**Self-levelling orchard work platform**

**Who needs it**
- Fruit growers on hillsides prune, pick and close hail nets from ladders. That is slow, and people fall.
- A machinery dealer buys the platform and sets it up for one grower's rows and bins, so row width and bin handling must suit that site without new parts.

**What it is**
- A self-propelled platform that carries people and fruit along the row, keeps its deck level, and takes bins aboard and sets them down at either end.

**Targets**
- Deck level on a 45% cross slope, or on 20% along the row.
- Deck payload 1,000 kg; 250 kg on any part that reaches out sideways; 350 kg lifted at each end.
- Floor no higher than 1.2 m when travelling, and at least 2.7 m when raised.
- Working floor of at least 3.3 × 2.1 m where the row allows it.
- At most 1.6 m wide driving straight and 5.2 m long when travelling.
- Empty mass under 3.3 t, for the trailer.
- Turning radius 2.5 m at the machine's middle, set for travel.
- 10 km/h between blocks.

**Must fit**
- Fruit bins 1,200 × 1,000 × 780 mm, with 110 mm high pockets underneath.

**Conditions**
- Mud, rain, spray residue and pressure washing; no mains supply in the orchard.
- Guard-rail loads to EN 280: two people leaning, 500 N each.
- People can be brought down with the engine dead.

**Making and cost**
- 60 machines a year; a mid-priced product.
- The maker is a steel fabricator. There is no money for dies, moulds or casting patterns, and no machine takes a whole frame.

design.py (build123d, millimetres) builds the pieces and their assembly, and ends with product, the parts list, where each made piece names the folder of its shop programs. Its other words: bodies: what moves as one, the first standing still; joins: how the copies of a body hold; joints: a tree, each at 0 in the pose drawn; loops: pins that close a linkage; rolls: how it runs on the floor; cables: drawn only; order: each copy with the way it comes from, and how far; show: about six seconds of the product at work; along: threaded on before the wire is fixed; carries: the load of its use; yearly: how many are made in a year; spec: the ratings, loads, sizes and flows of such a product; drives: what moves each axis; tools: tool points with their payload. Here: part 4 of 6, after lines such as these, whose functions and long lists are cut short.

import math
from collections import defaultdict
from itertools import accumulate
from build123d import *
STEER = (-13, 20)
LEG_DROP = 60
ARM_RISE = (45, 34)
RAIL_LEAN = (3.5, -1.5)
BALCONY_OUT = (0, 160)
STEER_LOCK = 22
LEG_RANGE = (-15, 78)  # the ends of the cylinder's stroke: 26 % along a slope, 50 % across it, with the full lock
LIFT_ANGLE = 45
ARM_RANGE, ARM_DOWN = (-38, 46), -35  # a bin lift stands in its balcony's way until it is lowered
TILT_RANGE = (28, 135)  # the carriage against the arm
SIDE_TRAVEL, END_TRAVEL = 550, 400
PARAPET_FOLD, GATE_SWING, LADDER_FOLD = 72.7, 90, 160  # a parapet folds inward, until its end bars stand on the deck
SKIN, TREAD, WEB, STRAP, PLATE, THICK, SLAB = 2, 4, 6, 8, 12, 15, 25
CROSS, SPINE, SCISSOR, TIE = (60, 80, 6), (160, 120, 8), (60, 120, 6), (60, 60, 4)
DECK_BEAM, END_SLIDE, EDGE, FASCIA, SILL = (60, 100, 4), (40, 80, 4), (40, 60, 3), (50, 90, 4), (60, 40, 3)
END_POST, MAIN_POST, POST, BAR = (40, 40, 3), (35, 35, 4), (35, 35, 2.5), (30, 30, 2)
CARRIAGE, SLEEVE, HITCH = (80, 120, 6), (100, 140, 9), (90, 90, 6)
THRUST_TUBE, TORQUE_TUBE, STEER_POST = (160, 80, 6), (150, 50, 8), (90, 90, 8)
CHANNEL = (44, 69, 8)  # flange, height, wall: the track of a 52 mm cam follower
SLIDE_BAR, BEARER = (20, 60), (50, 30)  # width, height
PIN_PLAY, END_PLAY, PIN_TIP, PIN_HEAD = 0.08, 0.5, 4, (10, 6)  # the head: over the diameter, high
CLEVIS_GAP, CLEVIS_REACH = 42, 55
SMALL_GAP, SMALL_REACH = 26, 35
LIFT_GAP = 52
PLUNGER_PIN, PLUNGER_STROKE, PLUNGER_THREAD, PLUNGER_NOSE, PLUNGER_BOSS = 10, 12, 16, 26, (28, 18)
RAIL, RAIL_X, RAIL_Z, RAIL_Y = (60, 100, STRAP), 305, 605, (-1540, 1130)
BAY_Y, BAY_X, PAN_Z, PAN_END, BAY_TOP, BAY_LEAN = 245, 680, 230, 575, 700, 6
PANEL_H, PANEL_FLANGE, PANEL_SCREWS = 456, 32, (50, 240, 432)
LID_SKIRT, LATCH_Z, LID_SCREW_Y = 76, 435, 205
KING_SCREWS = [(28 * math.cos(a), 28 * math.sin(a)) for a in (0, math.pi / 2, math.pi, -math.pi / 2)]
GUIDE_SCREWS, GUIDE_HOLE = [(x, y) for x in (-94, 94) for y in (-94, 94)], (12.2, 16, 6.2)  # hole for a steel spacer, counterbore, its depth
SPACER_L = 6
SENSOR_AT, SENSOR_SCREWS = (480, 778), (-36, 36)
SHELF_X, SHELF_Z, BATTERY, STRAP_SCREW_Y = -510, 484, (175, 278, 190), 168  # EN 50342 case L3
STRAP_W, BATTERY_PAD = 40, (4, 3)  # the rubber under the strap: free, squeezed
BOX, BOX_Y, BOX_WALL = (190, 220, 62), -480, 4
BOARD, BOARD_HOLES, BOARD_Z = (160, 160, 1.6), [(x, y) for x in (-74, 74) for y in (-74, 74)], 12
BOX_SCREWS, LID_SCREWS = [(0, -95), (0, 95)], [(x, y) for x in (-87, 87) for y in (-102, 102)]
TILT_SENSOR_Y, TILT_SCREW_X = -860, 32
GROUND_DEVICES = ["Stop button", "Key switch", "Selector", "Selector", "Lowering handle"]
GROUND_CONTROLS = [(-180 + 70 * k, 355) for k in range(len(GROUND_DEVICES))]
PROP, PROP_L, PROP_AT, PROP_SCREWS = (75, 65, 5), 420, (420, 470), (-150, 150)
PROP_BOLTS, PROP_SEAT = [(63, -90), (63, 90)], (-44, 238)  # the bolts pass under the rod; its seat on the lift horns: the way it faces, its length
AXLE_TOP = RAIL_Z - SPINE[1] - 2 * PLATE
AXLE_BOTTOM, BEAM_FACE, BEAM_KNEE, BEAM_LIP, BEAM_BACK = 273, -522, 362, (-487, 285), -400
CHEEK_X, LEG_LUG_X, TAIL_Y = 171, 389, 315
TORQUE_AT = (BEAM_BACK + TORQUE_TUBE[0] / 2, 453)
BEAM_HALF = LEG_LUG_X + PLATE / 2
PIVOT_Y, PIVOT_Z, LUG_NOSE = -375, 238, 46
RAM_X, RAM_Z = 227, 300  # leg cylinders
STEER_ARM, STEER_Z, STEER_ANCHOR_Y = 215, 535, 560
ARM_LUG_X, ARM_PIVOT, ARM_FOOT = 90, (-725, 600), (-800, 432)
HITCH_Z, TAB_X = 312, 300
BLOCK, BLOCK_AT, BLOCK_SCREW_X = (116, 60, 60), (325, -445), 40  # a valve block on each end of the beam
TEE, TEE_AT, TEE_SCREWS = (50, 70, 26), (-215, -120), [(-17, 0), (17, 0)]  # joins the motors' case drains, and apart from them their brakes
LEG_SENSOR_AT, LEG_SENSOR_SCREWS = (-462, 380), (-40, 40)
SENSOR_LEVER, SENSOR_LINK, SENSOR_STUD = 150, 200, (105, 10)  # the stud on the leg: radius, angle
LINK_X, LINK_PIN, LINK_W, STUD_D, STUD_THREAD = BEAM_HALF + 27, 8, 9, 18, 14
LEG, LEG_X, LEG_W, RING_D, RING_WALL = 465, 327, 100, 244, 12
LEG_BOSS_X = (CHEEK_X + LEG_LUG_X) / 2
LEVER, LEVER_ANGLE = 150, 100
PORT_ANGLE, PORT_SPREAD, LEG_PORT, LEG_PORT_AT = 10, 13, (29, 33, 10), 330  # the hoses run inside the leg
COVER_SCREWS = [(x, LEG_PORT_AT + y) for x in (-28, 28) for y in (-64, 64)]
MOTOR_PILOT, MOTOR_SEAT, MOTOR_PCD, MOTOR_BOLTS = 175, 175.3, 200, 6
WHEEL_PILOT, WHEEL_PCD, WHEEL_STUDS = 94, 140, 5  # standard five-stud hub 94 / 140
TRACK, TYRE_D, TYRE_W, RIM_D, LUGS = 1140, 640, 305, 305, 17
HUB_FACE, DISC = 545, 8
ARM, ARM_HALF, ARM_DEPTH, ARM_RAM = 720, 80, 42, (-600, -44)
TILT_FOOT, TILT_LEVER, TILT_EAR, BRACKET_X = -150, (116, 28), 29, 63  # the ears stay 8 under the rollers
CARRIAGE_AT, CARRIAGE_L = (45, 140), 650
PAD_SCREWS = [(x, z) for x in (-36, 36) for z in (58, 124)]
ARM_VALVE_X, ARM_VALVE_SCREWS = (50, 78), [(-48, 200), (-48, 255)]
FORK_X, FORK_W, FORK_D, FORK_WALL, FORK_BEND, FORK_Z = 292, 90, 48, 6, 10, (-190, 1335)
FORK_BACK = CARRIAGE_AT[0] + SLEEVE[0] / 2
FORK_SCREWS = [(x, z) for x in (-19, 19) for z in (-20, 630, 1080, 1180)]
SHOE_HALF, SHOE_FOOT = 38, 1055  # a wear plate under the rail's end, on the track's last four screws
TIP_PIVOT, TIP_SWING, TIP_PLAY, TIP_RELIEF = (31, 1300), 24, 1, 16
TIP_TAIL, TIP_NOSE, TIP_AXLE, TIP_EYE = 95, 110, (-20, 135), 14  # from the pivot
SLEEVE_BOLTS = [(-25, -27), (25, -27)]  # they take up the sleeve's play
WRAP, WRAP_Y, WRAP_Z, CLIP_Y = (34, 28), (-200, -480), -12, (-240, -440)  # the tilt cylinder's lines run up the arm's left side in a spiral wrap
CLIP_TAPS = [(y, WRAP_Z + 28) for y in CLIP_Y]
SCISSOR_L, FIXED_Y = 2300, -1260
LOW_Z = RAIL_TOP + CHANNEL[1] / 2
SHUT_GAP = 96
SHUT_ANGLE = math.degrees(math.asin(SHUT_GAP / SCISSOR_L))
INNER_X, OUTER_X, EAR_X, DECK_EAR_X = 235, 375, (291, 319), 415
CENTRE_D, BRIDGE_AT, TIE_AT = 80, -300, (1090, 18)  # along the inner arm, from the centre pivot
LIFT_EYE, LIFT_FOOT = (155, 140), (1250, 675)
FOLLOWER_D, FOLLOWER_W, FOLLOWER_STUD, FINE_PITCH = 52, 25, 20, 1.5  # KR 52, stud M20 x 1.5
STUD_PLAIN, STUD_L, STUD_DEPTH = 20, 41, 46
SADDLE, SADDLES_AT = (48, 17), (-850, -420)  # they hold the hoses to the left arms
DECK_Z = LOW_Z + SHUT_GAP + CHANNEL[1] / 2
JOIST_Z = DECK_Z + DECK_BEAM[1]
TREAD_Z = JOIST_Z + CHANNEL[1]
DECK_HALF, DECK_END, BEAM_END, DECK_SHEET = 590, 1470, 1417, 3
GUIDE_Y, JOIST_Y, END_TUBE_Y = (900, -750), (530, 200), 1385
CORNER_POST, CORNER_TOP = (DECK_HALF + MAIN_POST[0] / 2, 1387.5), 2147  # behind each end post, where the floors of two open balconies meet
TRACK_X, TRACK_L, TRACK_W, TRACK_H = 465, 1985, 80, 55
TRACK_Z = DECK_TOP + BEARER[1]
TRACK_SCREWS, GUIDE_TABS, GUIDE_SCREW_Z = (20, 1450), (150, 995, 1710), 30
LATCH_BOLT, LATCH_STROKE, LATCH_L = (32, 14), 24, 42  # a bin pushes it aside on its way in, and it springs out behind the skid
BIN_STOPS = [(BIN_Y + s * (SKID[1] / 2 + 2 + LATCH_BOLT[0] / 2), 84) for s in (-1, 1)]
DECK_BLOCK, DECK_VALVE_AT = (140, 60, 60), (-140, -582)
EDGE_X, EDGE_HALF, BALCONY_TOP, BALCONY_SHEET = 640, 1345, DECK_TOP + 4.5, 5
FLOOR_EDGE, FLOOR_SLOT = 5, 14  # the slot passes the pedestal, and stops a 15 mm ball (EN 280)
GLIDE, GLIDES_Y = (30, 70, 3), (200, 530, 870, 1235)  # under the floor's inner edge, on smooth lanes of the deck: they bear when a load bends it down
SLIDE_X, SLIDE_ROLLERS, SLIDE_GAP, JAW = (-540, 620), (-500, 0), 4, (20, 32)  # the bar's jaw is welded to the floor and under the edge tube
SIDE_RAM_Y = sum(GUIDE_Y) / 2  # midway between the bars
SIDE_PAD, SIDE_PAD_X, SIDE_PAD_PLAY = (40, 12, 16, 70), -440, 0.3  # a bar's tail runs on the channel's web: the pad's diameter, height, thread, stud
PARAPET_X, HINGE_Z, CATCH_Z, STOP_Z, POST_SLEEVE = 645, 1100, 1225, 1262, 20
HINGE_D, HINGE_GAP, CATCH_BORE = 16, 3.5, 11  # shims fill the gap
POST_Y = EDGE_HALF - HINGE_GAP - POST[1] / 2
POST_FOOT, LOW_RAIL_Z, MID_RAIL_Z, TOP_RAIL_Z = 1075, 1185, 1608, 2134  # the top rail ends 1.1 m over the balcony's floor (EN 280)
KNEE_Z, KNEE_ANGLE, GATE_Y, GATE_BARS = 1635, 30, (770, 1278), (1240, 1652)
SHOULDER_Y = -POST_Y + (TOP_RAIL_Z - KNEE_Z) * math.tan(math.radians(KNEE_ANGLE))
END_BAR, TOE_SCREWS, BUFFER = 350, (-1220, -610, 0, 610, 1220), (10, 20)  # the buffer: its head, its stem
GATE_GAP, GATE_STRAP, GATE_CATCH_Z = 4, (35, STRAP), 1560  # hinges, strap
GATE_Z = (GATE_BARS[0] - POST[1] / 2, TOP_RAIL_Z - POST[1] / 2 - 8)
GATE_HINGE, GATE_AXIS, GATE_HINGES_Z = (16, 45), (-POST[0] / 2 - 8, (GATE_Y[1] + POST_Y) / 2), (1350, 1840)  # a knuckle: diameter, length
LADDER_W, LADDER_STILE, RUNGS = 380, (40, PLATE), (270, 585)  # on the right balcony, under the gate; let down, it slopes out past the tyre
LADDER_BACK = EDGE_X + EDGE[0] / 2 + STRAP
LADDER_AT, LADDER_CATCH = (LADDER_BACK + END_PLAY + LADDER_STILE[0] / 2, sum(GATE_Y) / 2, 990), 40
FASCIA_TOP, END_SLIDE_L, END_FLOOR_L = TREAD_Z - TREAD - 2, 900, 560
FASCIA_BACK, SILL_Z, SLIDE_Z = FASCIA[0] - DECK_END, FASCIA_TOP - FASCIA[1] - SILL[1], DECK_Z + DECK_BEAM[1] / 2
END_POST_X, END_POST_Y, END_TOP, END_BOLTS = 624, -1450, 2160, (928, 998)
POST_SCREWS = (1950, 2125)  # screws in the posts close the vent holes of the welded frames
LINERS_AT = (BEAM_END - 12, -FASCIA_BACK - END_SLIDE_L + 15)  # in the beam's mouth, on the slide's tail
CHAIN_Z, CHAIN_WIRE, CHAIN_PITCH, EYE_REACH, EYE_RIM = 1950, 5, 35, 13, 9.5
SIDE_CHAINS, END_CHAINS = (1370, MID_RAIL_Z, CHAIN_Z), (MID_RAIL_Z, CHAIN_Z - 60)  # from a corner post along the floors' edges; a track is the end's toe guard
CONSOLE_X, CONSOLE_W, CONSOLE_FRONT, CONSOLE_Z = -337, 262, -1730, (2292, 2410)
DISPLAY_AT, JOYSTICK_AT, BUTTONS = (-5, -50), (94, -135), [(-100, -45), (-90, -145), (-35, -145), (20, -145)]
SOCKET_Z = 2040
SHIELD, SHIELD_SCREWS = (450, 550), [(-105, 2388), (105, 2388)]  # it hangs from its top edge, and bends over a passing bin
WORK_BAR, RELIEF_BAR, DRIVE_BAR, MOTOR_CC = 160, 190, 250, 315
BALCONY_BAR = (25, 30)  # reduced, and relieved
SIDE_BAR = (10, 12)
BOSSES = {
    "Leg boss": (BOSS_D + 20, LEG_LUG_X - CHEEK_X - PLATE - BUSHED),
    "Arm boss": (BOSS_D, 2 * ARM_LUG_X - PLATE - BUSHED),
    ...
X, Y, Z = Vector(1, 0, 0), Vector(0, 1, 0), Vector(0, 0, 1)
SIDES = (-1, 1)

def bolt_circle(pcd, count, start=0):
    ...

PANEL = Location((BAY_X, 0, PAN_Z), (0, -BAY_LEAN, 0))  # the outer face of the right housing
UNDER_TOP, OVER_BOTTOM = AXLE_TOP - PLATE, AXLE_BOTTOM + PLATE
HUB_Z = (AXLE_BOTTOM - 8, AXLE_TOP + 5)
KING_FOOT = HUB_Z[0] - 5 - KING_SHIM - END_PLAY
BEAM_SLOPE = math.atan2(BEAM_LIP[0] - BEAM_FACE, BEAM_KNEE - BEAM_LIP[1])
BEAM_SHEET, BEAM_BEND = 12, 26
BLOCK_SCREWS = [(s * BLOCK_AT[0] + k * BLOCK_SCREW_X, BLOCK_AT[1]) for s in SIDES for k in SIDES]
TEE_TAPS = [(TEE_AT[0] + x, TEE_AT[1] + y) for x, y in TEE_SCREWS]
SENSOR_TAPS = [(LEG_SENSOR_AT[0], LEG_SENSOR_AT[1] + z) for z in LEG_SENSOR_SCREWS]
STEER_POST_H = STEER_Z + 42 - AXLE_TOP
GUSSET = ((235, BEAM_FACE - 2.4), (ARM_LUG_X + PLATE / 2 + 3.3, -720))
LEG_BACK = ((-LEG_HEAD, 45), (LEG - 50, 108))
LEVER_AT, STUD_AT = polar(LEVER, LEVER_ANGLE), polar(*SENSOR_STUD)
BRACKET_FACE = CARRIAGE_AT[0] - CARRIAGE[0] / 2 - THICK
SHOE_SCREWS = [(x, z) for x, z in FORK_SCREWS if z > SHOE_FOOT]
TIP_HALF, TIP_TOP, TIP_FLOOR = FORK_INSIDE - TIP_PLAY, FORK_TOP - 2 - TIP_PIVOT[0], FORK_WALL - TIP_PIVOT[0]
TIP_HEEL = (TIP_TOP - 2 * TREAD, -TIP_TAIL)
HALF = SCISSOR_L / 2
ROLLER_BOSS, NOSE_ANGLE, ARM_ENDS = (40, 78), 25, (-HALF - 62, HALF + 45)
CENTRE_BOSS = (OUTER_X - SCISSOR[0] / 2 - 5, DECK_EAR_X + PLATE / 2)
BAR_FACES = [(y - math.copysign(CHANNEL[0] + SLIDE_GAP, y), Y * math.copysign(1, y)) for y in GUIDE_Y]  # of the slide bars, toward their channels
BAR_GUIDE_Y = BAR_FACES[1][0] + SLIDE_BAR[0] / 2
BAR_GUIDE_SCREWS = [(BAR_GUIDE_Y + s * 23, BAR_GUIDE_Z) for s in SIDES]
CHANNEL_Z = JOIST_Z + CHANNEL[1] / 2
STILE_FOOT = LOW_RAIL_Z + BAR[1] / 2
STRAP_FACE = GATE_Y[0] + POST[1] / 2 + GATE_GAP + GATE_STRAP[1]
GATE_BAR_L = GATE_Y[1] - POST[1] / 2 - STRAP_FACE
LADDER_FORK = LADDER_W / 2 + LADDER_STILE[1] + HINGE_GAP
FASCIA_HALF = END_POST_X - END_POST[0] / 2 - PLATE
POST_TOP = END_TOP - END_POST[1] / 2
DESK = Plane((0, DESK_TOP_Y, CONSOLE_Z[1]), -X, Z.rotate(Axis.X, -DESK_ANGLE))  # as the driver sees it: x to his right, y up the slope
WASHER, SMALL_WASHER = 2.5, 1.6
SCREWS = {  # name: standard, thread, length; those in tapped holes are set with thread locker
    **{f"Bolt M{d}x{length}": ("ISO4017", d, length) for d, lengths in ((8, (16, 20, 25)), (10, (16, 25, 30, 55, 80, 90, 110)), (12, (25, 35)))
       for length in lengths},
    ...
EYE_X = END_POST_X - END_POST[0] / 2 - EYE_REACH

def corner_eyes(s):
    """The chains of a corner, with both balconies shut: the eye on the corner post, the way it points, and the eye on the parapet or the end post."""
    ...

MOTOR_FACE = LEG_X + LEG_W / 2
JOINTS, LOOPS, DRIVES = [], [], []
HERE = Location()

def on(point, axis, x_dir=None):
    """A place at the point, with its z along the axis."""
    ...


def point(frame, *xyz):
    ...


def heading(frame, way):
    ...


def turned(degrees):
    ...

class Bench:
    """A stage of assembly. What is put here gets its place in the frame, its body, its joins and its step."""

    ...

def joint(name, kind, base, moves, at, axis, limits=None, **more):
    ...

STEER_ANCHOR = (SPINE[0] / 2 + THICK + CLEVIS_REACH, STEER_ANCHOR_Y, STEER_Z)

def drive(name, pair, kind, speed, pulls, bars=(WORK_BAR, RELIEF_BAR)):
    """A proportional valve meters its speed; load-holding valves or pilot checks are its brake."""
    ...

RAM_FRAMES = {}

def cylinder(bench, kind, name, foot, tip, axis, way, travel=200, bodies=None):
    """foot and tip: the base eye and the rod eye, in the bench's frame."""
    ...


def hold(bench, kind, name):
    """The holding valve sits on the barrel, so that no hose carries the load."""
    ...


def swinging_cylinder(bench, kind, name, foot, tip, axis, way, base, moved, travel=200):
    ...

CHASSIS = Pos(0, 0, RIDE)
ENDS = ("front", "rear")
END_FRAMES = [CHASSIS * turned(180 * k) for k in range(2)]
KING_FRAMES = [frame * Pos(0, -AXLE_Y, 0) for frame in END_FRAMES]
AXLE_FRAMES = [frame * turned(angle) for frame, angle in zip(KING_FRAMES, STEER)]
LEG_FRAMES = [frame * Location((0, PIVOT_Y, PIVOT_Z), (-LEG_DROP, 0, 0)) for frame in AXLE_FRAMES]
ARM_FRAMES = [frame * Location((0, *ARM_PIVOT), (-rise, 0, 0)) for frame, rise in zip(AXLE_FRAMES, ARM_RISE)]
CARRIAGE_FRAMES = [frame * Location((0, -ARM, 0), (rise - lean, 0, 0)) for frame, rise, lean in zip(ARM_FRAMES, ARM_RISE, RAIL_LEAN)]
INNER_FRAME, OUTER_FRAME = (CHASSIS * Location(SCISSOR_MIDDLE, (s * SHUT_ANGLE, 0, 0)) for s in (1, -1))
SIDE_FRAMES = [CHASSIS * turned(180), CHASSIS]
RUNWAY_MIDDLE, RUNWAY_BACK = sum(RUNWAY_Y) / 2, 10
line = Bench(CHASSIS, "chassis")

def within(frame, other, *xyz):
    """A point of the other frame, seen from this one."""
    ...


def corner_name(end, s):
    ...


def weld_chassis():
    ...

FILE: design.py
def fit_electrics():
    line.put("Battery", Pos(SHELF_X, 0, SHELF_Z + TREAD), Z, 230)
    b = Bench(CHASSIS * Pos(SHELF_X, 0, SHELF_Z + TREAD), "chassis")
    b.put("Battery pad", Pos(0, 0, BATTERY[2] + BATTERY_PAD[1]), -Z, 20, glue=b.put("Battery strap"))
    line.take("battery strap", b, Z, 230)
    line.screws("Bolt M8x20", [(SHELF_X, s * STRAP_SCREW_Y, SHELF_Z + TREAD + SKIN) for s in SIDES], Z)
    line.screws("Lock nut M8", [(SHELF_X, s * STRAP_SCREW_Y, SHELF_Z) for s in SIDES], -Z)
    box = line.at(CHASSIS * Pos(0, BOX_Y, RAIL_Z))
    box.put("Controller case", HERE, Z, 120)
    box.screws("Cap screw M6x16", [(x, y, BOX_WALL + 3) for x, y in BOX_SCREWS], Z)
    box.put("Controller board", Pos(0, 0, BOARD_Z), Z, 60)
    box.screws("Cap screw M3x8", [(x, y, BOARD_Z + BOARD[2]) for x, y in BOARD_HOLES], Z)
    box.put("Controller lid", Pos(0, 0, BOX[2]), Z, 60)
    box.screws("Cap screw M4x16", [(x, y, BOX[2] + WEB) for x, y in LID_SCREWS], Z)
    line.put("Tilt sensor", Pos(0, TILT_SENSOR_Y, RAIL_Z), Z, 120)
    line.screws("Cap screw M6x16", [(s * TILT_SCREW_X, TILT_SENSOR_Y, RAIL_Z + WEB) for s in SIDES], Z)
    for s in SIDES:
        b = line.at(CHASSIS * Pos(s * SENSOR_AT[0], RAIL_Y[0] - (PLATE - STRAP) / 2, SENSOR_AT[1]))
        b.put("Row sensor", HERE, Z, 120)
        b.screws("Cap screw M6x20", [(x, -STRAP, z) for x in SENSOR_SCREWS for z in SENSOR_SCREWS], -Y)


def close_housings():
    line.put("Service prop", on((PROP_AT[0], BAY_Y + WEB, PROP_AT[1]), X, Y), Y)
    line.screws("Bolt M12x25", [(PROP_AT[0], BAY_Y + WEB + PROP[2], PROP_AT[1] + z) for z in PROP_SCREWS], Y)
    bolts = [Vector(PROP_AT[0], BAY_Y + WEB + y, PROP_AT[1] + z) for y, z in PROP_BOLTS]
    for spot in bolts:
        line.put("Prop spacer", on(spot, X), Y, 40)
    for piece, s in (("Bolt M10x80", 1), ("Lock nut M10", -1)):
        line.screws(piece, [spot + X * s * PROP[1] / 2 for spot in bolts], X * s)
    for piece, angle in (("Pump panel", 180), ("Cooler panel", 0)):
        b = Bench(CHASSIS * turned(angle) * PANEL, "chassis")
        panel = b.put(piece)
        b.put("Clamp pad", on((-SKIN, 0, LATCH_Z), -X, Y), -X, 30, weld=panel)
        if piece == "Cooler panel":
            for device, spot in zip(GROUND_DEVICES, GROUND_CONTROLS):
                b.put(device, on((0, *spot), X, Y), X, 40)
            b.screws("Panel nut", [(-SKIN, *spot) for spot in GROUND_CONTROLS], -X)
        b, panel = line.at(b.frame), b
        b.take(piece.lower(), panel, X, 80)
        for s in SIDES:
            b.screws("Tapping screw", [(12 - PANEL_FLANGE, s * (BAY_Y + WEB), z) for z in PANEL_SCREWS], Y * s)
        b.put("Housing lid", HERE, Z, 100)
        b.screws("Tapping screw", [(SKIN, s * LID_SCREW_Y, LATCH_Z) for s in SIDES], X)
        b.put("Lid latch", on((SKIN, 0, LATCH_Z), X, Y), X, 25)


def weld_axle(b):
    top = b.put("Axle top", Pos(0, 0, UNDER_TOP))
    cheeks = [b.put("Axle cheek", Pos(s * CHEEK_X, 0, 0), -Z, weld=top) for s in SIDES]
    tube = b.put("Torque tube", Pos(0, *TORQUE_AT), Z, weld=cheeks + [top])
    beam = b.put("Axle beam", HERE, Z - Y, weld=cheeks + [tube])
    bottom = b.put("Axle bottom", Pos(0, 0, AXLE_BOTTOM), -Z, weld=cheeks)
    hub = b.put("Axle hub", Pos(0, 0, sum(HUB_Z) / 2), Z, 220, weld=[top, bottom])
    tail = b.put("Axle tail", Pos(0, TAIL_Y + SLAB / 2, 0), Y, weld=cheeks)
    post = b.put("Steering post", Pos(STEER_ARM, -CLEVIS_REACH - STEER_POST[1] / 2, AXLE_TOP + STEER_POST_H / 2), Z, weld=top)
    b.clevis(post, (STEER_ARM, 0, STEER_Z), Z, Y)
    b.put("Hitch", on((0, BEAM_FACE + (BEAM_KNEE - HITCH_Z) * math.tan(BEAM_SLOPE), HITCH_Z), -Y, -X), -Y, weld=beam)
    for s in SIDES:
        lug = b.put("Leg lug", Pos(s * LEG_LUG_X, 0, 0), X * s, 40, weld=[beam, tube])
        b.pin_stop(lug, "Leg pin", (s * LEG_BOSS_X, PIVOT_Y, PIVOT_Z), X * s, Z)
        b.clevis(tail, (s * RAM_X, TAIL_Y - CLEVIS_REACH, RAM_Z), X * s, -Y)
        lug = b.put("Arm lug", Pos(s * ARM_LUG_X, 0, 0), Z, weld=beam)
        b.put("Foot spacer", on((s * (ARM_LUG_X - PLATE / 2 + 22) / 2, *ARM_FOOT), X), -Y, 80, weld=lug)
        start, end = (Vector(s * x, y, 0) for x, y in GUSSET)
        b.put("Arm gusset", on(start, Z, end - start), Z, weld=[beam, lug])
        b.put("Lashing tab", Pos(s * TAB_X, BEAM_FACE, AXLE_TOP), Z, 60, weld=beam)
    b.pin_stop(lug, "Arm foot pin", (0, *ARM_PIVOT), X, -Z)
    b.pin_stop(lug, "Arm foot pin", (0, *ARM_FOOT), X, Z)
    for s, z in zip(SIDES, HUB_Z):
        b.put("King bush", on((0, 0, z), Z * s), Z * s, 70, press=hub)
    b.put("Guide shoe", Pos(0, 0, AXLE_TOP), Z, 30)
    for k, (x, y) in enumerate(GUIDE_SCREWS):
        b.put("Spacer", Pos(x, y, AXLE_TOP), Z, 20, too=k > 0)
    b.screws("Button screw M8x16", [(x, y, AXLE_TOP + SPACER_L) for x, y in GUIDE_SCREWS], Z)
    for s in SIDES:
        b.put("Valve block", Pos(s * BLOCK_AT[0], BLOCK_AT[1], AXLE_TOP), Z, 80)
    b.screws("Bolt M8x20", [(x, y, AXLE_TOP - BEAM_SHEET) for x, y in BLOCK_SCREWS], -Z)
    b.put("Tee block", Pos(*TEE_AT, AXLE_TOP), Z, 40)
    b.screws("Cap screw M6x35", [(x, y, AXLE_TOP + TEE[2]) for x, y in TEE_TAPS], Z)


PORT_WAY, LEVER_FLAT = -Y.rotate(Axis.X, -PORT_ANGLE), -Y.rotate(Axis.X, LEVER_ANGLE)


def build_leg(end, s):
    """The welded leg with its motor."""
    name = corner_name(end, s)
    b, out = Bench(LEG_FRAMES[end], f"{name} leg"), X * s
    middle = Vector(s * LEG_BOSS_X, 0, 0)
    boss = b.put("Leg boss", on(middle, out, -Y))
    sides = [b.put("Leg side", Pos(s * (LEG_X + k * (LEG_W - STRAP) / 2), 0, 0), out, 120, weld=boss) for k in SIDES]
    hoop = b.put("Motor ring", on((s * LEG_X, LEG, 0), out, PORT_WAY), out, 120, weld=sides)
    b.put("Leg face", Pos(s * LEG_X, 0, 0), -Y * 0.5 - Z, 120, weld=sides)
    slope = on((s * LEG_X, *LEG_BACK[0]), X.cross(Vector(0, *LEG_BACK[1]) - Vector(0, *LEG_BACK[0])), X)
    b.put("Leg back", slope, Z, 60, weld=sides)
    b.put("Motor flange", on((s * MOTOR_FACE, LEG, 0), out, Y), out, 30, weld=hoop)
    levers = [b.put("Leg lever", Pos(s * (RAM_X + k * (CLEVIS_GAP + PLATE) / 2), 0, 0), -out, 100, weld=boss) for k in (1, -1)]
    b.pin_stop(levers[0], "Clevis pin", (s * RAM_X, *LEVER_AT), out, LEVER_FLAT)
    b.put("Sensor stud", on((s * LINK_X, *STUD_AT), out), out, 20, weld=sides[1])
    b.bushes(boss, middle)
    b.put("Grease nipple", on((s * LEG_X, -BOSSES["Leg boss"][0] / 2, 0), -Y), -Y, 40)
    seat = on((s * MOTOR_FACE, LEG, 0), out, Y)
    kind = ("Motor", "Brake motor")[end]
    motor = [b.put(f"{kind} case", seat, -out, 320), b.put(f"{kind} hub", seat, body=f"{name} wheel", too=True)]
    b.at(b.frame * seat).screws("Cap screw M12x30", [(x, y, PLATE) for x, y in bolt_circle(MOTOR_PCD, MOTOR_BOLTS)], Z)
    back = b.at(b.frame * slope)
    back.put("Leg grommet", Pos(0, LEG_PORT_AT, TREAD), Z, 25, snap=back.put("Leg cover", HERE, Z, 40))
    back.screws("Button screw M6x12", [(x, y, TREAD) for x, y in COVER_SCREWS], Z)
    joint(f"{name} leg", "hinge", f"{ENDS[end]} axle", f"{name} leg", point(b.frame, middle), heading(b.frame, -X), [limit - LEG_DROP for limit in LEG_RANGE])
    joint(f"{name} wheel", "hinge", f"{name} leg", f"{name} wheel", point(b.frame * seat, 0, 0, 90), heading(b.frame, X * (1 - 2 * end)))
    torque = MOTOR_CC * DRIVE_BAR / 20 / math.pi * 0.88  # in the slow range; the top speed is that of the fast range, with the axles in series
    DRIVES.append({"joint": f"{name} wheel", "by": motor, "rated": round(torque, -1), "peak": round(1.2 * torque, -1), "speed": 600, "brake": True})
    return b


def fit_leg_sensor(b, end, s):
    """The stud on the leg turns the sensor's lever through a link."""
    name, out = corner_name(end, s), X * s
    hub, stud = Vector(s * LINK_X, *LEG_SENSOR_AT), within(b.frame, LEG_FRAMES[end], s * LINK_X, *STUD_AT)
    apart = (stud - hub).length
    opening = math.degrees(math.acos((SENSOR_LEVER ** 2 + apart ** 2 - SENSOR_LINK ** 2) / (2 * SENSOR_LEVER * apart)))
    tip = hub + (stud - hub).rotate(Axis.X, opening) * SENSOR_LEVER / apart
    b.put("Leg sensor", Pos(s * BEAM_HALF, *LEG_SENSOR_AT) * turned(90 - 90 * s), out, 40)
    b.put("Sensor lever", on(hub, out, tip - hub), body=f"{name} lever", too=True)
    b.screws("Cap screw M6x16", [(s * (BEAM_HALF + WEB), y, z) for y, z in SENSOR_TAPS], out)
    middle = out * (END_PLAY + LINK_W / 2)
    b.put("Sensor link", on(tip + middle, out, stud - tip), out, 30, body=f"{name} link")
    for body, at in ((f"{name} lever", tip), (f"{name} leg", stud)):
        b.put("Link screw", on(at, out), out, 25, body=body)
    joint(f"{name} sensor", "hinge", b.body, f"{name} lever", point(b.frame, hub - out * 14), heading(b.frame, X))
    joint(f"{name} link", "hinge", f"{name} lever", f"{name} link", point(b.frame, tip + middle), heading(b.frame, X))
    LOOPS.append({"between": [f"{name} link", f"{name} leg"], "at": point(b.frame, stud + middle), "axis": heading(b.frame, X)})


TYRES = []


def fit_axle(end):
    name, frame = f"{ENDS[end]} axle", AXLE_FRAMES[end]
    b = Bench(frame, name)
    weld_axle(b)
    joint(f"{ENDS[end]} steering", "hinge", "chassis", name, point(frame, 0, 0, sum(HUB_Z) / 2), Z, [s * STEER_LOCK - STEER[end] for s in SIDES])
    for s in SIDES:
        leg = f"{corner_name(end, s)} leg"
        b.take(leg, build_leg(end, s), -Z, 250)
        b.pin("Leg pin", (s * LEG_BOSS_X, PIVOT_Y, PIVOT_Z), X * s, Z)
        foot, tip = (s * RAM_X, TAIL_Y - CLEVIS_REACH, RAM_Z), within(frame, LEG_FRAMES[end], s * RAM_X, *LEVER_AT)
        drive(leg, swinging_cylinder(b, "Leg", leg, foot, tip, X, -Z, name, leg), "Leg", 8, pulls=True)
        b.pin("Clevis pin", foot, X * s, Y)
        b.at(LEG_FRAMES[end], leg).pin("Clevis pin", (s * RAM_X, *LEVER_AT), X * s, LEVER_FLAT)
        hold(b, "Leg", leg)
        fit_leg_sensor(b, end, s)
    line.take(name, b, -Z, 420)
    king = line.at(KING_FRAMES[end])
    king.put("King shims", Pos(0, 0, KING_FOOT), -Z, 20)
    king.put("King cap", Pos(0, 0, KING_FOOT - THICK), -Z, 40)
    king.screws("Bolt M12x35", [(x, y, KING_FOOT - THICK) for x, y in KING_SCREWS], -Z)
    tip = within(king.frame, frame, STEER_ARM, 0, STEER_Z)
    pair = swinging_cylinder(king, "Steering", f"{ENDS[end]} steering", STEER_ANCHOR, tip, -Z, [X * 60 - Y * 10, X * 400], "chassis", name)
    drive(f"{ENDS[end]} steering", pair, "Steering", 12, pulls=True)
    king.pin("Clevis pin", STEER_ANCHOR, Z, -X, behind=[-Y * 200, X * 600])
    line.at(frame, name).pin("Clevis pin", (STEER_ARM, 0, STEER_Z), Z, -Y)
    for s in SIDES:
        wheel = line.at(LEG_FRAMES[end] * on((s * TRACK / 2, LEG, 0), X * s, Y), f"{corner_name(end, s)} wheel")
        wheel.put("Rim", HERE, Z, 220)
        TYRES.append([wheel.body, wheel.put("Tyre", Rot(180 * ((s < 0) == (end == 0)), 0, 0), too=True)])
        wheel.screws("Wheel nut", [(x, y, HUB_FACE - TRACK / 2 + DISC) for x, y in bolt_circle(WHEEL_PCD, WHEEL_STUDS)], Z)


def roller_boss(b, arm, face, out):
    b.put("Roller boss", on(face, out), out, ROLLER_BOSS[1] + 10, weld=arm)


def fit_scissor():
    reach = ROLLER_BOSS[1] - 4 - SCISSOR[0] / 2
    b = Bench(INNER_FRAME, "inner scissor")
    centre = b.put("Centre tube", on((0, 0, 0), X))
    horns = [b.put("Lift horn", Pos(s * (LIFT_GAP + THICK) / 2, 0, 0), X * s, 330, weld=centre) for s in SIDES]
    arms = [b.put("Inner arm", Pos(s * INNER_X, 0, 0), X * s, 150, weld=centre) for s in SIDES]
    b.put("Scissor bridge", Pos(0, BRIDGE_AT, 0), Z, weld=arms + horns)
    b.put("Scissor tie", Pos(0, *TIE_AT), Z, weld=arms)
    b.pin_stop(horns[1], "Lift pin", (0, *LIFT_EYE), X, -Y)
    base = b.put("Base tube", on((0, -HALF, 0), X), X, 560, weld=arms)
    for s, arm in zip(SIDES, arms):
        roller_boss(b, arm, (s * (INNER_X + reach), HALF, 0), X * s)
    for y in SADDLES_AT:
        b.put("Hose saddle", on((-INNER_X - SCISSOR[0] / 2, y, 0), -X, Z), -X, 40, weld=arms[0])
    b.bushes(centre, (0, 0, 0))
    b.bushes(base, (0, -HALF, 0))
    for s in SIDES:
        b.put("Cam follower", on((s * (INNER_X + reach), HALF, 0), X * s), X * s, STUD_L + 5)
    foot, tip = (0, *LIFT_FOOT), within(CHASSIS, INNER_FRAME, 0, *LIFT_EYE)
    joint("lift", "hinge", "chassis", "inner scissor", point(INNER_FRAME, 0, -HALF, 0), X, [0, LIFT_ANGLE - SHUT_ANGLE])
    drive("lift", swinging_cylinder(line, "Lift", "lift", foot, tip, X, Z, "chassis", "inner scissor", 300), "Lift", 3, pulls=False)
    line.pin("Lift pin", foot, X, -Z)
    line.take("inner scissor", b, [Z * 4, -Y * 100 + Z * 60, Z * 400])
    line.shaft("Base shaft", (0, FIXED_Y, LOW_Z))
    line.at(INNER_FRAME, "inner scissor").pin("Lift pin", (0, *LIFT_EYE), X, -Y)

    b = Bench(OUTER_FRAME, "outer scissor")
    top = b.put("Top tube", on((0, -HALF, 0), X))
    for s in SIDES:
        arm = b.put("Outer arm", Pos(s * OUTER_X, 0, 0), X * s, 80, weld=top)
        b.put("Arm cap", on((s * OUTER_X, ARM_ENDS[0], 0), -Y.rotate(Axis.X, NOSE_ANGLE), X), -Y, 60, weld=arm)
        boss = b.put("Centre boss", on((s * sum(CENTRE_BOSS) / 2, 0, 0), X), X * s, 90, weld=arm)
        if s > 0:
            b.collar(boss, "Scissor shaft", (0, 0, 0))
        roller_boss(b, arm, (s * (OUTER_X - reach), HALF, 0), -X * s)
        for y in SADDLES_AT * (s < 0):
            b.put("Hose saddle", on((SCISSOR[0] / 2 - OUTER_X, y, 0), X, Z), X, 40, weld=arm)
    b.bushes(top, (0, -HALF, 0))
    for s in SIDES:
        b.put("Cam follower", on((s * (OUTER_X - reach), HALF, 0), -X * s), -X * s, STUD_L + 5)
    line.take("outer scissor", b, [Y * 100, Z * 400])
    line.at(OUTER_FRAME, "outer scissor").shaft("Scissor shaft", (0, 0, 0))
    joint("scissor", "hinge", "inner scissor", "outer scissor", INNER_FRAME.position, X)
    joint("deck pivot", "hinge", "outer scissor", "deck", point(OUTER_FRAME, 0, -HALF, 0), X)
    LOOPS.append({"type": "slot", "between": ["chassis", "outer scissor"], "at": point(OUTER_FRAME, OUTER_X - reach - FOLLOWER_W / 2, HALF, 0), "axis": X,
                  "along": Y})
    LOOPS.append({"type": "slot", "between": ["deck", "inner scissor"], "at": point(INNER_FRAME, INNER_X + reach + FOLLOWER_W / 2, HALF, 0), "axis": X,
                  "along": Y})


SIDE_RAM = (Vector(-RAIL_X, SIDE_RAM_Y, JOIST_Z + SMALL_REACH), Vector(EDGE_X - EDGE[0] / 2 - SMALL_REACH, SIDE_RAM_Y, JOIST_Z + SMALL_REACH))
END_RAM = (Vector(0, -JOIST_Y[0], JOIST_Z - SMALL_REACH), Vector(0, FASCIA_BACK + SMALL_REACH, JOIST_Z - SMALL_REACH))


DECK_VALVE = CHASSIS * Location((*DECK_VALVE_AT, JOIST_Z - WEB), (180, 0, 0))


def fit_deck():
    b = Bench(CHASSIS, "deck")
    carrier = b.put("Deck tube", Pos(0, FIXED_Y, JOIST_Z + TIE[1] / 2))
    beams = [b.put("Deck beam", Pos(s * RAIL_X, 0, DECK_Z + DECK_BEAM[1] / 2), -Z, weld=carrier) for s in SIDES]
    sides = [b.at(frame).put("Deck side", Pos(DECK_HALF - EDGE[0] / 2, 0, JOIST_Z - EDGE[1] / 2), -Z, weld=carrier) for frame in SIDE_FRAMES]
    for s, beam in zip(SIDES, beams):
        ear = b.put("Deck ear", Pos(s * DECK_EAR_X, FIXED_Y, LOW_Z + SHUT_GAP), -Z, weld=carrier)
        if s > 0:
            b.collar(ear, "Scissor shaft", (0, FIXED_Y, LOW_Z + SHUT_GAP))
        b.put("Runway", Pos(s * (RAIL_X + RUNWAY_BACK), RUNWAY_MIDDLE, LOW_Z + SHUT_GAP) * turned(90 + 90 * s), -Z, weld=beam)
    halves = []
    for k, frame in enumerate(END_FRAMES):
        e = b.at(frame)
        e.put("Deck tube", Pos(0, -END_TUBE_Y, JOIST_Z + TIE[1] / 2), Z, weld=beams + sides)
        backs = [abs(y) for y in GUIDE_Y] + [y + CHANNEL[0] / 2 for y in JOIST_Y]
        joists = [e.put("Deck channel", Pos(0, -y, CHANNEL_Z) * turned(90), Z, weld=beams + sides) for y in backs]
        e.small_clevis(joists[2], END_RAM[0], X, -Z)
        e.small_clevis(beams[k], SIDE_RAM[0], Y, Z)
        corners = [e.put("Corner plate", Pos(s * (DECK_HALF + PLATE / 2), 0, 0), X * s, weld=sides[(s > 0) != (k > 0)]) for s in SIDES]
        rib = e.put("Track pedestal", HERE, Z, weld=[beams[1 - k], sides[1 - k]])
        web = e.put("Edge web", Pos(DECK_HALF, 0, 0), X, weld=[sides[1 - k], rib])
        halves.append((e, joists, corners, [rib, web]))
    b.put("Valve plate", Pos(*DECK_VALVE_AT, JOIST_Z - WEB), -Z, weld=halves[0][1][2])
    floors = []
    for e, joists, corners, _ in halves:
        floors.append(e.put("Deck floor", Pos(0, -DECK_END, TREAD_Z), Z, weld=joists + halves[0][3] + halves[1][3] + floors))
        e.put("Track bearer", Pos(0, BEARER[0] / 2 - DECK_END, TRACK_Z), Z, weld=corners + floors[-1:])
    for e, _, _, (rib, _) in halves:
        e.put("Track pad", Pos(TRACK_X, 0, TRACK_Z), Z, weld=rib)
    for k, frame in enumerate(SIDE_FRAMES):
        for s in SIDES:
            e, plate = b.at(frame), halves[(s > 0) == (k > 0)][2][s < 0]
            x, y = CORNER_POST[0], s * CORNER_POST[1]
            post = e.put("Corner post", Pos(x, y, (JOIST_Z + CORNER_TOP) / 2), Z, 120, weld=plate)
            for at, way, _ in sum(corner_eyes(s), []):
                e.put("Chain eye", on(at, Z, way), way, 40, weld=post)
            e.put("Post cap", Pos(x, y, CORNER_TOP), Z, 30, press=post)
    valve = b.at(DECK_VALVE)
    valve.put("Balcony block", HERE, Z)
    valve.screws("Bolt M8x16", [(s * BLOCK_SCREW_X, 0, -WEB) for s in SIDES], -Z, reached=[Y * 95, Z * 250])
    for end, frame in zip(ENDS, END_FRAMES):
        e, name = b.at(frame), f"{end} balcony"
        drive(name, cylinder(e, "End", name, *END_RAM, X, -Z, bodies=("deck", name)), "End", 100, True, BALCONY_BAR)
        e.pin("Balcony pin", END_RAM[0], X)
    for side, frame, out in zip(("left", "right"), SIDE_FRAMES, BALCONY_OUT):
        e, name = b.at(frame), f"{side} balcony"
        drive(name, cylinder(e, "Side", name, SIDE_RAM[0], SIDE_RAM[1] + X * out, Y, X, 950, ("deck", name)), "Side", 100, False, SIDE_BAR)
        e.pin("Balcony pin", SIDE_RAM[0], Y, reached=[-X * 100, -Z * 400])
    line.take("deck", b, [-Y * 100, Z * 400])
    line.at(CHASSIS, "deck").shaft("Scissor shaft", (0, FIXED_Y, LOW_Z + SHUT_GAP))


def hang_gate(parapet, side, tall, post):
    """It opens inward and springs shut against its stop; beside a bin the balcony is first run out from the ground controls."""
    name, hinges = f"{side} gate", [Pos(*GATE_AXIS, z) for z in GATE_HINGES_Z]
    b = Bench(parapet.frame, name)
    stile = b.put("Gate stile", Pos(0, GATE_Y[1], sum(GATE_Z) / 2))
    bars = [b.put("Gate bar", Pos(0, STRAP_FACE + GATE_BAR_L / 2, z), -Y, weld=stile) for z in GATE_BARS]
    b.plunger_boss(b.put("Gate strap", Pos(0, STRAP_FACE, 0), -Y, weld=bars), (0, STRAP_FACE, GATE_CATCH_Z), Y)
    for place in hinges:
        b.put("Hinge head", place, -X, 40, weld=stile)
        b.put("Hinge foot", place, body=parapet.body, too=True, weld=tall)
    parapet.take(name, b, -X, 100)
    catch = parapet.at(parapet.frame, name).plunger(f"{name} catch", (0, STRAP_FACE, GATE_CATCH_Z), Y, X)
    joint(name, "hinge", parapet.body, name, point(parapet.frame, *GATE_AXIS, sum(GATE_HINGES_Z) / 2), -Z, [0, GATE_SWING],
          after={f"{name} catch": PLUNGER_STROKE}, holds_by=[catch, post])

def hang_ladder(balcony):
    b = Bench(balcony.frame * Pos(*LADDER_AT), "ladder")
    stiles = [b.put("Ladder stile", Pos(0, -(LADDER_W + LADDER_STILE[1]) / 2, 0))]
    rungs = [b.put("Ladder rung", Pos(0, 0, z), Y, weld=stiles[0]) for z in RUNGS]
    stiles.append(b.put("Ladder stile", Pos(0, (LADDER_W + LADDER_STILE[1]) / 2, 0), Y, weld=rungs))
    fitted = balcony.at(b.frame)
    fitted.take("ladder", b, X, 100)
    for s in SIDES:
        fitted.hinge_screw((0, s * (LADDER_FORK - HINGE_GAP), 0), Y * s, "ladder")
    catch = fitted.plunger("ladder catch", (0, -LADDER_FORK - STRAP, LADDER_CATCH), -Y, X)
    joint("ladder", "hinge", balcony.body, "ladder", b.frame.position, heading(b.frame, Y), [0, LADDER_FOLD], after={"ladder catch": PLUNGER_STROKE},
          holds_by=[catch, stiles[0]])


def fit_side_balcony(side, frame, out):
    name, deck, frame = f"{side} balcony", frame, frame * Pos(out, 0, 0)
    b = Bench(frame, name)
    edge = b.put("Balcony edge", Pos(EDGE_X, 0, BALCONY_TOP - EDGE[1] / 2))
    bars = [b.put("Slide bar", Pos(Vector(0, y, CHANNEL_Z) - way * SLIDE_BAR[0] / 2), -X, weld=edge) for y, way in BAR_FACES]
    b.small_clevis(edge, SIDE_RAM[1], Y, -X)
    floor = b.put("Balcony floor", Pos(0, 0, BALCONY_TOP), Z, weld=[edge, *bars])
    for s in SIDES:
        bracket = b.put("Parapet bracket", Pos(PARAPET_X, s * (EDGE_HALF + STRAP / 2), 0), Y * s, weld=edge)
        b.put("Parapet stop", Pos(PARAPET_X + (POST[0] + PLATE) / 2, s * EDGE_HALF, STOP_Z) * turned(90 + 90 * s), -Y * s, 40, weld=bracket)
        b.plunger_boss(bracket, (PARAPET_X, s * (EDGE_HALF + STRAP), CATCH_Z), Y * s)
    if side == "right":
        plate = b.put("Ladder plate", Pos(LADDER_BACK, *LADDER_AT[1:]), X, weld=edge)
        lugs = [b.put("Ladder lug", Pos(Vector(LADDER_AT) + Y * s * (LADDER_FORK + STRAP / 2)), X, weld=plate) for s in SIDES]
        b.plunger_boss(lugs[0], Vector(LADDER_AT) + (0, -LADDER_FORK - STRAP, LADDER_CATCH), -Y)
    for y in (s * y for s in SIDES for y in GLIDES_Y):
        b.put("Glide strip", Pos(FLOOR_EDGE, y, BALCONY_TOP), -X, 60, glue=floor)
    for y, way in BAR_FACES:
        for x in SLIDE_ROLLERS:
            b.put("Cam follower", on((x, y, CHANNEL_Z), way), way, STUD_L + 5)
            b.screws("Lock nut M20", [Vector(x, y, CHANNEL_Z) - way * SLIDE_BAR[0]], -way)
        seat = Vector(SIDE_PAD_X, y, CHANNEL_Z)
        b.put("Side pad", on(seat + way * (SLIDE_GAP + CHANNEL[0] - CHANNEL[2] - SIDE_PAD_PLAY), way), way, SIDE_PAD[3])
        b.screws("Lock nut M16", [seat - way * SLIDE_BAR[0]], -way)
    line.at(frame).take(name, b, X, 1250)
    fitted, mouth = line.at(frame, name), line.at(deck, "deck")
    fitted.pin("Balcony pin", SIDE_RAM[1], Y, reached=None if out else [-X * 90, -Z * 200, X * 400])
    mouth.put("Bar guide", Pos(DECK_HALF + WEB, BAR_GUIDE_Y, 0), -Z, 100)
    for piece, seat in (("Washer M8", PLATE), ("Bolt M8x20", PLATE + SMALL_WASHER)):
        mouth.screws(piece, [(DECK_HALF + WEB + seat, *spot) for spot in BAR_GUIDE_SCREWS], X)
    joint(name, "slide", "deck", name, point(frame, 0, 0, CHANNEL_Z), heading(frame, X), [-out, SIDE_TRAVEL - out])

    parapet, sleeves, face = f"{side} parapet", [], EDGE_HALF - HINGE_GAP
    b = Bench(frame * Pos(PARAPET_X, 0, 0), parapet)
    low = b.put("Low rail", Pos(0, 0, LOW_RAIL_Z))
    tall = b.put("Tall post", Pos(0, POST_Y, POST_FOOT), Y, weld=low)
    short = b.put("Short post", Pos(0, -POST_Y, POST_FOOT), -Y, weld=low)
    for s, post in zip(SIDES, (short, tall)):
        b.put("Hinge sleeve", on((0, s * face, HINGE_Z), Y * s), Y * s, 50, weld=post)
        sleeves.append(b.put("Catch sleeve", on((0, s * face, CATCH_Z), Y * s), Y * s, 50, weld=post))
    slant = b.put("Slant post", Location((0, -POST_Y, KNEE_Z), (-KNEE_ANGLE, 0, 0)), Z, weld=short)
    top = b.put("Top rail", Location((0, SHOULDER_Y, TOP_RAIL_Z), (-90, 0, 0)), Z, weld=[slant, tall])
    post = b.put("Gate post", Pos(0, GATE_Y[0], STILE_FOOT), X, weld=[low, top])
    keep = b.put("Catch sleeve", on((0, GATE_Y[0] + POST[1] / 2, GATE_CATCH_Z), Y), Y, 50, weld=post)
    b.put("Gate stop", Pos(POST[0] / 2, GATE_Y[0], GATE_BARS[1]), X, 30, weld=post)
    b.put("Mid rail", Pos(0, (GATE_Y[0] - POST_Y) / 2, MID_RAIL_Z), X, weld=[short, post])
    returns = {y: b.put("End bar", Pos(-(POST[0] + END_BAR) / 2, y, TOP_RAIL_Z), -X, weld=top) for y in (SHOULDER_Y + 30, POST_Y - 35)}
    for s, posts in zip(SIDES, ((short, short, slant), (tall, tall, tall))):
        for (_, _, at), onto in zip(corner_eyes(s)[0], posts):
            b.at(frame).put("Chain eye", on(at, Z, -X), -X, 40, weld=onto)
    hang_gate(b, side, tall, keep)
    for y, bar in returns.items():
        b.put("Buffer", on((-POST[0] / 2 - END_BAR, y, TOP_RAIL_Z), -X, Z), -X, 30, glue=bar)
    b.put("Toe board", Pos(0, 0, LOW_RAIL_Z), X)
    b.screws("Tapping screw", [(BAR[0] / 2 + SKIN, y, LOW_RAIL_Z) for y in TOE_SCREWS], X)
    b.screws("Button screw M6x8", [(POST[0] / 2, y, MID_RAIL_Z) for y in (-POST_Y, GATE_Y[0], POST_Y)], X)
    fitted.take(parapet, b, Z, 450)
    catches, pins = [f"{side} catch {k}" for k in (1, 2)], []
    for s, catch in zip(SIDES, catches):
        fitted.hinge_screw((PARAPET_X, s * face, HINGE_Z), Y * s, parapet)
        pins.append(fitted.plunger(catch, (PARAPET_X, s * (EDGE_HALF + STRAP), CATCH_Z), Y * s, -X))
    first = {name: SIDE_TRAVEL - out, **dict.fromkeys(catches, PLUNGER_STROKE)}
    if side == "right":
        hang_ladder(fitted)
        first.update({"ladder catch": PLUNGER_STROKE, "ladder": LADDER_FOLD})
    joint(parapet, "hinge", name, parapet, point(frame, PARAPET_X, 0, HINGE_Z), heading(frame, -Y), [0, PARAPET_FOLD], after=first,
          holds_by=[pins[0], sleeves[0]])


CONSOLE = CHASSIS * Pos(CONSOLE_X, 0, 0)
SOCKET = on((-END_POST_X, END_POST_Y - END_POST[1] / 2 - PLATE, SOCKET_Z), -Y, X)


def weld_console(b, rail):
    sides = [b.put("Console side", Pos(s * (CONSOLE_W + TREAD) / 2, 0, 0), Z, weld=rail) for s in SIDES]
    b.put("Console desk", HERE, Z, weld=sides)


def fit_console(b):
    desk = b.at(CONSOLE * DESK.location)
    devices = [("Display", DISPLAY_AT), ("Joystick", JOYSTICK_AT), ("Stop button", BUTTONS[0])] + [("Selector", spot) for spot in BUTTONS[1:]]
    for piece, spot in devices:
        desk.put(piece, Pos(*spot, 0), Z, 40)
    desk.screws("Panel nut", [(*spot, -SKIN) for _, spot in devices], -Z)
    b.put("Shield", Pos(0, CONSOLE_FRONT, 0), -Y, 30)
    b.screws("Tapping screw", [(x, CONSOLE_FRONT - SKIN, z) for x, z in SHIELD_SCREWS], -Y)


def fit_end_balcony(end):
    name, frame = f"{ENDS[end]} balcony", END_FRAMES[end]
    b = Bench(frame, name)
    fascia = b.put("Fascia", Pos(0, FASCIA_BACK - FASCIA[0] / 2, FASCIA_TOP - FASCIA[1] / 2))
    sill, slides = b.put("Sill", Pos(0, END_POST_Y, SILL_Z + SILL[1] / 2), -Z, weld=fascia), []
    for s in SIDES:
        b.put("Fascia cap", Pos(s * (FASCIA_HALF + PLATE / 2), END_POST_Y, 0), X * s, weld=[fascia, sill])
        slides.append(b.put("End slide", Pos(s * RAIL_X, FASCIA_BACK, SLIDE_Z), Y, weld=[fascia, sill]))
    b.small_clevis([fascia, sill], END_RAM[1], X, Y)
    b.put("End floor", Pos(0, -DECK_END, FASCIA_TOP), Z, weld=fascia)
    for s, slide in zip(SIDES, slides):
        for y, body in zip(LINERS_AT, ("deck", name)):
            b.put("Slide liner", on((s * RAIL_X, -y, SLIDE_Z), -Y, X), Y, END_SLIDE_L, body=body)
        b.put("Spring pin", on((s * RAIL_X, -LINERS_AT[1], SLIDE_Z), X), X * s, 60, press=slide)
    fitted = line.at(frame, name)
    fitted.take(name, b, -Y, END_SLIDE_L + 100)
    for s in SIDES:
        line.at(frame, "deck").screws("Button screw M6x8", [(x + s * DECK_BEAM[0] / 2, -LINERS_AT[0], SLIDE_Z) for x in (-RAIL_X, RAIL_X)], X * s, deep=32,
                                      reached=[Y * 20, -Z * 70, -Y * 400])
    fitted.pin("Balcony pin", END_RAM[1], X, reached=[Y * 10, -Z * 70, -Y * 400])
    joint(name, "slide", "deck", name, point(frame, 0, FASCIA_BACK + END_SLIDE_L / 2, SLIDE_Z), heading(frame, -Y), [0, END_TRAVEL],
          after={f"{ENDS[end]} arm": ARM_DOWN - ARM_RISE[end]})

    b = Bench(frame, name)
    rail = b.put("End rail", on((-END_POST_X, END_POST_Y, POST_TOP), X, Y))
    hooks = []
    for s in SIDES:
        post = b.put("End post", Pos(s * END_POST_X, END_POST_Y, SILL_Z) * turned(-90 * s), X * s, weld=rail)
        for z in END_BOLTS:
            b.put("Crush tube", on((s * END_POST_X, END_POST_Y, z), X), X * s, 50, weld=post)
        hooks.append(b.put("Chain eye", on((s * EYE_X, END_POST_Y, CHAIN_Z), Y, -X * s), -X * s, 40, weld=post))
        if end == 0 and s < 0:
            b.put("Clamp pad", SOCKET * Pos(0, 0, -PLATE), -Y, 40, weld=post)
        for z in END_CHAINS:
            b.put("Chain eye", on((s * EYE_X, END_POST_Y, z), Z, -X * s), -X * s, 40, weld=post)
    if end == 0:
        weld_console(b.at(CONSOLE), rail)
        fit_console(b.at(CONSOLE))
        b.put("Console socket", SOCKET, -Y, 20)
    fitted.take(f"{ENDS[end]} guard", b, -Y, 150)
    for s in SIDES:
        for piece, heights in (("Bolt M10x55", END_BOLTS), ("Button screw M6x8", POST_SCREWS)):
            fitted.screws(piece, [(s * (END_POST_X + END_POST[0] / 2), END_POST_Y, z) for z in heights], X * s)
    fitted.put("Entry chain", Pos(0, END_POST_Y, CHAIN_Z), linked=hooks)
    fitted.steps[-1]["in_place"] = "opened"


def fit_tracks():
    """Each pair of tracks holds a bin between four latches; to let it out, two are pulled and turned to rest, one after the other."""
    for k, frame in enumerate(END_FRAMES):
        for s, piece in zip(SIDES, ("Mirrored guide", "Bin guide")):
            b, face = Bench(frame * Pos(s * TRACK_X, 0, TRACK_Z), "deck"), s * (TRACK_W / 2 + WEB)
            guide, track = b.put(piece, Pos(s * TRACK_W / 2, 0, 0)), corner_name(1 - k, -s)
            for which, bevel, stop in zip(("inner", "outer"), (-Y, Y), BIN_STOPS):
                name, seat = f"{track} {which} latch", on((face, *stop), X * s, bevel)
                b.put("Latch body", seat, X * s, 40, weld=guide)
                b.put("Latch bolt", seat, body=name, too=True)
                joint(name, "slide", "deck", name, point(b.frame, face, *stop), heading(b.frame, X * s), [0, LATCH_STROKE])
            b.put("Deck track", HERE, -X * s, 100)
            b.screws("Cap screw M6x12", [(face, y, GUIDE_SCREW_Z) for y in GUIDE_TABS], X * s)
            fitted = line.at(b.frame, "deck")
            fitted.take(f"{track} track", b, [Z * 60, -X * s * 100, Z * 100])
            fitted.screws("Cap screw M8x16", [(0, y, 4) for y in TRACK_SCREWS], Z, deep=100)


def build_rail(frame, body, name):
    """One bin rail on its sleeve; the frame lies in the rail's back."""
    b = Bench(frame, body)
    rail = b.put("Fork rail")
    middle = Vector(0, -SLEEVE[0] / 2, CARRIAGE_AT[1] - (SLEEVE[1] - 2 * SLEEVE[2] - CARRIAGE[1]) / 2)
    collar = b.put("Fork sleeve", Pos(middle), -Y, weld=rail)
    b.put("Clamp pad", on(middle - Z * SLEEVE[1] / 2, -Z, X), -Z, 40, weld=collar)
    b.put("Fork hoop", Pos(middle + Z * SLEEVE[1] / 2 - Y * 28), Z, 40, weld=collar)
    tip = Bench(frame * Location((0, *TIP_PIVOT), (TIP_SWING, 0, 0)), f"{name} tip")
    nose = tip.put("Fork tip")
    tip.put("Tip sole", HERE, -Y, 40, weld=nose)
    tip.put("Tip face", Location((0, *TIP_HEEL), (-TIP_SWING, 0, 0)), -Z, 40, weld=nose)
    roller = Bench(tip.frame * on((0, *TIP_AXLE), X), tip.body)
    roller.put("Roller sleeve")
    roller.put("Tip roller", HERE, Z, 80, body=f"{name} roller")
    tip.take(f"{name} roller", roller, Z, 60)
    tip.screws("Bolt M10x90", [(TIP_HALF, *TIP_AXLE)], X)
    tip.screws("Lock nut M10", [(-TIP_HALF, *TIP_AXLE)], -X)
    tip.put("Tip sleeve", on((0, 0, 0), X), X, FORK_W, body=body)
    b.take(tip.body, tip, Y, 80)
    b.screws("Bolt M10x110", [(FORK_W / 2, *TIP_PIVOT)], X)
    b.screws("Lock nut M10", [(-FORK_W / 2, *TIP_PIVOT)], -X)
    joint(tip.body, "hinge", body, tip.body, tip.frame.position, heading(frame, -X), [0, TIP_SWING], holds_by="load")
    joint(f"{name} roller", "hinge", tip.body, f"{name} roller", roller.frame.position, heading(roller.frame, Z))
    b.put("Fork track", HERE, Y, 60)
    b.screws("Button screw M8x12", [(x, 0, z) for x, z in FORK_SCREWS if z < SHOE_FOOT], -Y)
    b.put("Rail shoe", HERE, -Y, 30)
    b.screws("Button screw M8x16", [(x, -DECK_SHEET, z) for x, z in SHOE_SCREWS], -Y)
    return b


def fit_bin_lift(end):
    axle, arm, carriage = (f"{ENDS[end]} {part}" for part in ("axle", "arm", "carriage"))
    frame, tip_frame = ARM_FRAMES[end], CARRIAGE_FRAMES[end]
    b = Bench(frame, arm)
    boss = b.put("Arm boss", on((0, 0, 0), X))
    sides = [b.put("Arm side", Pos(s * (ARM_HALF - STRAP / 2), 0, 0), X * s, 30, weld=boss) for s in SIDES]
    web = b.put("Arm web", HERE, Z, 40, weld=sides)
    tilt_foot, tilt_tip = (0, TILT_FOOT, ARM_DEPTH + CLEVIS_REACH), within(frame, tip_frame, 0, *TILT_LEVER)
    b.clevis(web, tilt_foot, X, Z)
    b.pin_stop(sides[1], "Arm tip pin", (0, *ARM_RAM), X, Z)
    b.pin_stop(sides[1], "Arm tip pin", (0, -ARM, 0), X, Y)
    b.bushes(boss, (0, 0, 0))
    wrap = Bench(frame * Pos(-ARM_HALF - 2 - WRAP[0] / 2, 0, WRAP_Z), arm)
    guard = wrap.put("Hose wrap", on((0, WRAP_Y[0], 0), -Y))
    for y, way in zip(CLIP_Y, (Y, -Y)):
        wrap.put("Hose clip", on((0, y, 0), -Y, X), way, 70, clamp=guard)
    b.take(f"{arm} wrap", wrap, -X, 60)
    b.screws("Button screw M6x12", [(-ARM_HALF - 4, y, z) for y, z in CLIP_TAPS], -X)
    fitted = line.at(frame, arm)
    fitted.take(arm, b, -Y, 200)
    line.at(AXLE_FRAMES[end], axle).pin("Arm foot pin", (0, *ARM_PIVOT), X, -Z)
    joint(arm, "hinge", axle, arm, frame.position, heading(frame, -X), [limit - ARM_RISE[end] for limit in ARM_RANGE])
    top, foot = (0, *ARM_RAM), within(frame, AXLE_FRAMES[end], 0, *ARM_FOOT)
    drive(arm, swinging_cylinder(fitted, "Arm", arm, top, foot, -X, -Z, arm, axle, 250), "Arm", 15, pulls=False)
    fitted.pin("Arm tip pin", top, X, Z)
    line.at(AXLE_FRAMES[end], axle).pin("Arm foot pin", (0, *ARM_FOOT), X, Z)
    valve = line.at(RAM_FRAMES[arm], f"{arm} barrel")
    valve.put("Arm valve", HERE, X - Y, 100)
    valve.screws("Cap screw M6x35", [(ARM_VALVE_X[1], y, z) for y, z in ARM_VALVE_SCREWS], X)

    b = Bench(tip_frame, carriage)
    boss = b.put("Bracket boss", on((0, 0, 0), X))
    sides = [b.put("Bracket side", Pos(s * BRACKET_X, 0, 0), X * s, 30, weld=boss) for s in SIDES]
    b.put("Bracket face", Pos(0, BRACKET_FACE, 0), -Y, 60, weld=sides)
    b.put("Bracket bar", HERE, -Z, 40, weld=sides)
    b.pin_stop(sides[1], "Tilt pin", (0, *TILT_LEVER), X, -Y)
    b.bushes(boss, (0, 0, 0))
    fitted.take(f"{ENDS[end]} bracket", b, -Y, 250)
    fitted.pin("Arm tip pin", (0, -ARM, 0), X, Y)
    joint(f"{ENDS[end]} tilt", "hinge", arm, carriage, tip_frame.position, heading(frame, X), [limit - ARM_RISE[end] + RAIL_LEAN[end] for limit in TILT_RANGE])
    drive(f"{ENDS[end]} tilt", swinging_cylinder(fitted, "Tilt", f"{ENDS[end]} tilt", tilt_foot, tilt_tip, X, [Z * 80, X * math.copysign(900, -STEER[end])],
                                                 arm, carriage), "Tilt", 18, pulls=True)
    fitted.pin("Clevis pin", tilt_foot, X, -Z)
    fitted = line.at(tip_frame, carriage)
    fitted.pin("Tilt pin", (0, *TILT_LEVER), X, -Y)
    hold(line, "Tilt", f"{ENDS[end]} tilt")

    b = Bench(tip_frame, carriage)
    beam = b.put("Carriage beam", Pos(0, *CARRIAGE_AT))
    b.put("Carriage pad", Pos(0, BRACKET_FACE + THICK, 0), -Y, 40, weld=beam)
    for s in SIDES:
        b.take(f"{corner_name(end, s)} rail", build_rail(tip_frame * Pos(s * FORK_X, FORK_BACK, 0), carriage, corner_name(end, s)), X * s, 100)
        under = Vector(s * FORK_X, CARRIAGE_AT[0], CARRIAGE_AT[1] - CARRIAGE[1] / 2)
        b.screws("Bolt M8x25", [under + (x, y, -SCREWS["Bolt M8x25"][2]) for x, y in SLEEVE_BOLTS], -Z)
        b.put("Star knob", on(under, -Z), -Z, 40)
    fitted.take(carriage, b, Z, 420)
    lower, upper = ([Vector(x, BRACKET_FACE - PLATE, z) for x, z in PAD_SCREWS[k::2]] for k in range(2))
    fitted.screws("Bolt M12x25", lower, -Y)
    fitted.screws("Washer M12", upper, -Y)
    fitted.screws("Cap screw M12x25", [spot - Y * WASHER for spot in upper], -Y)


weld_chassis()
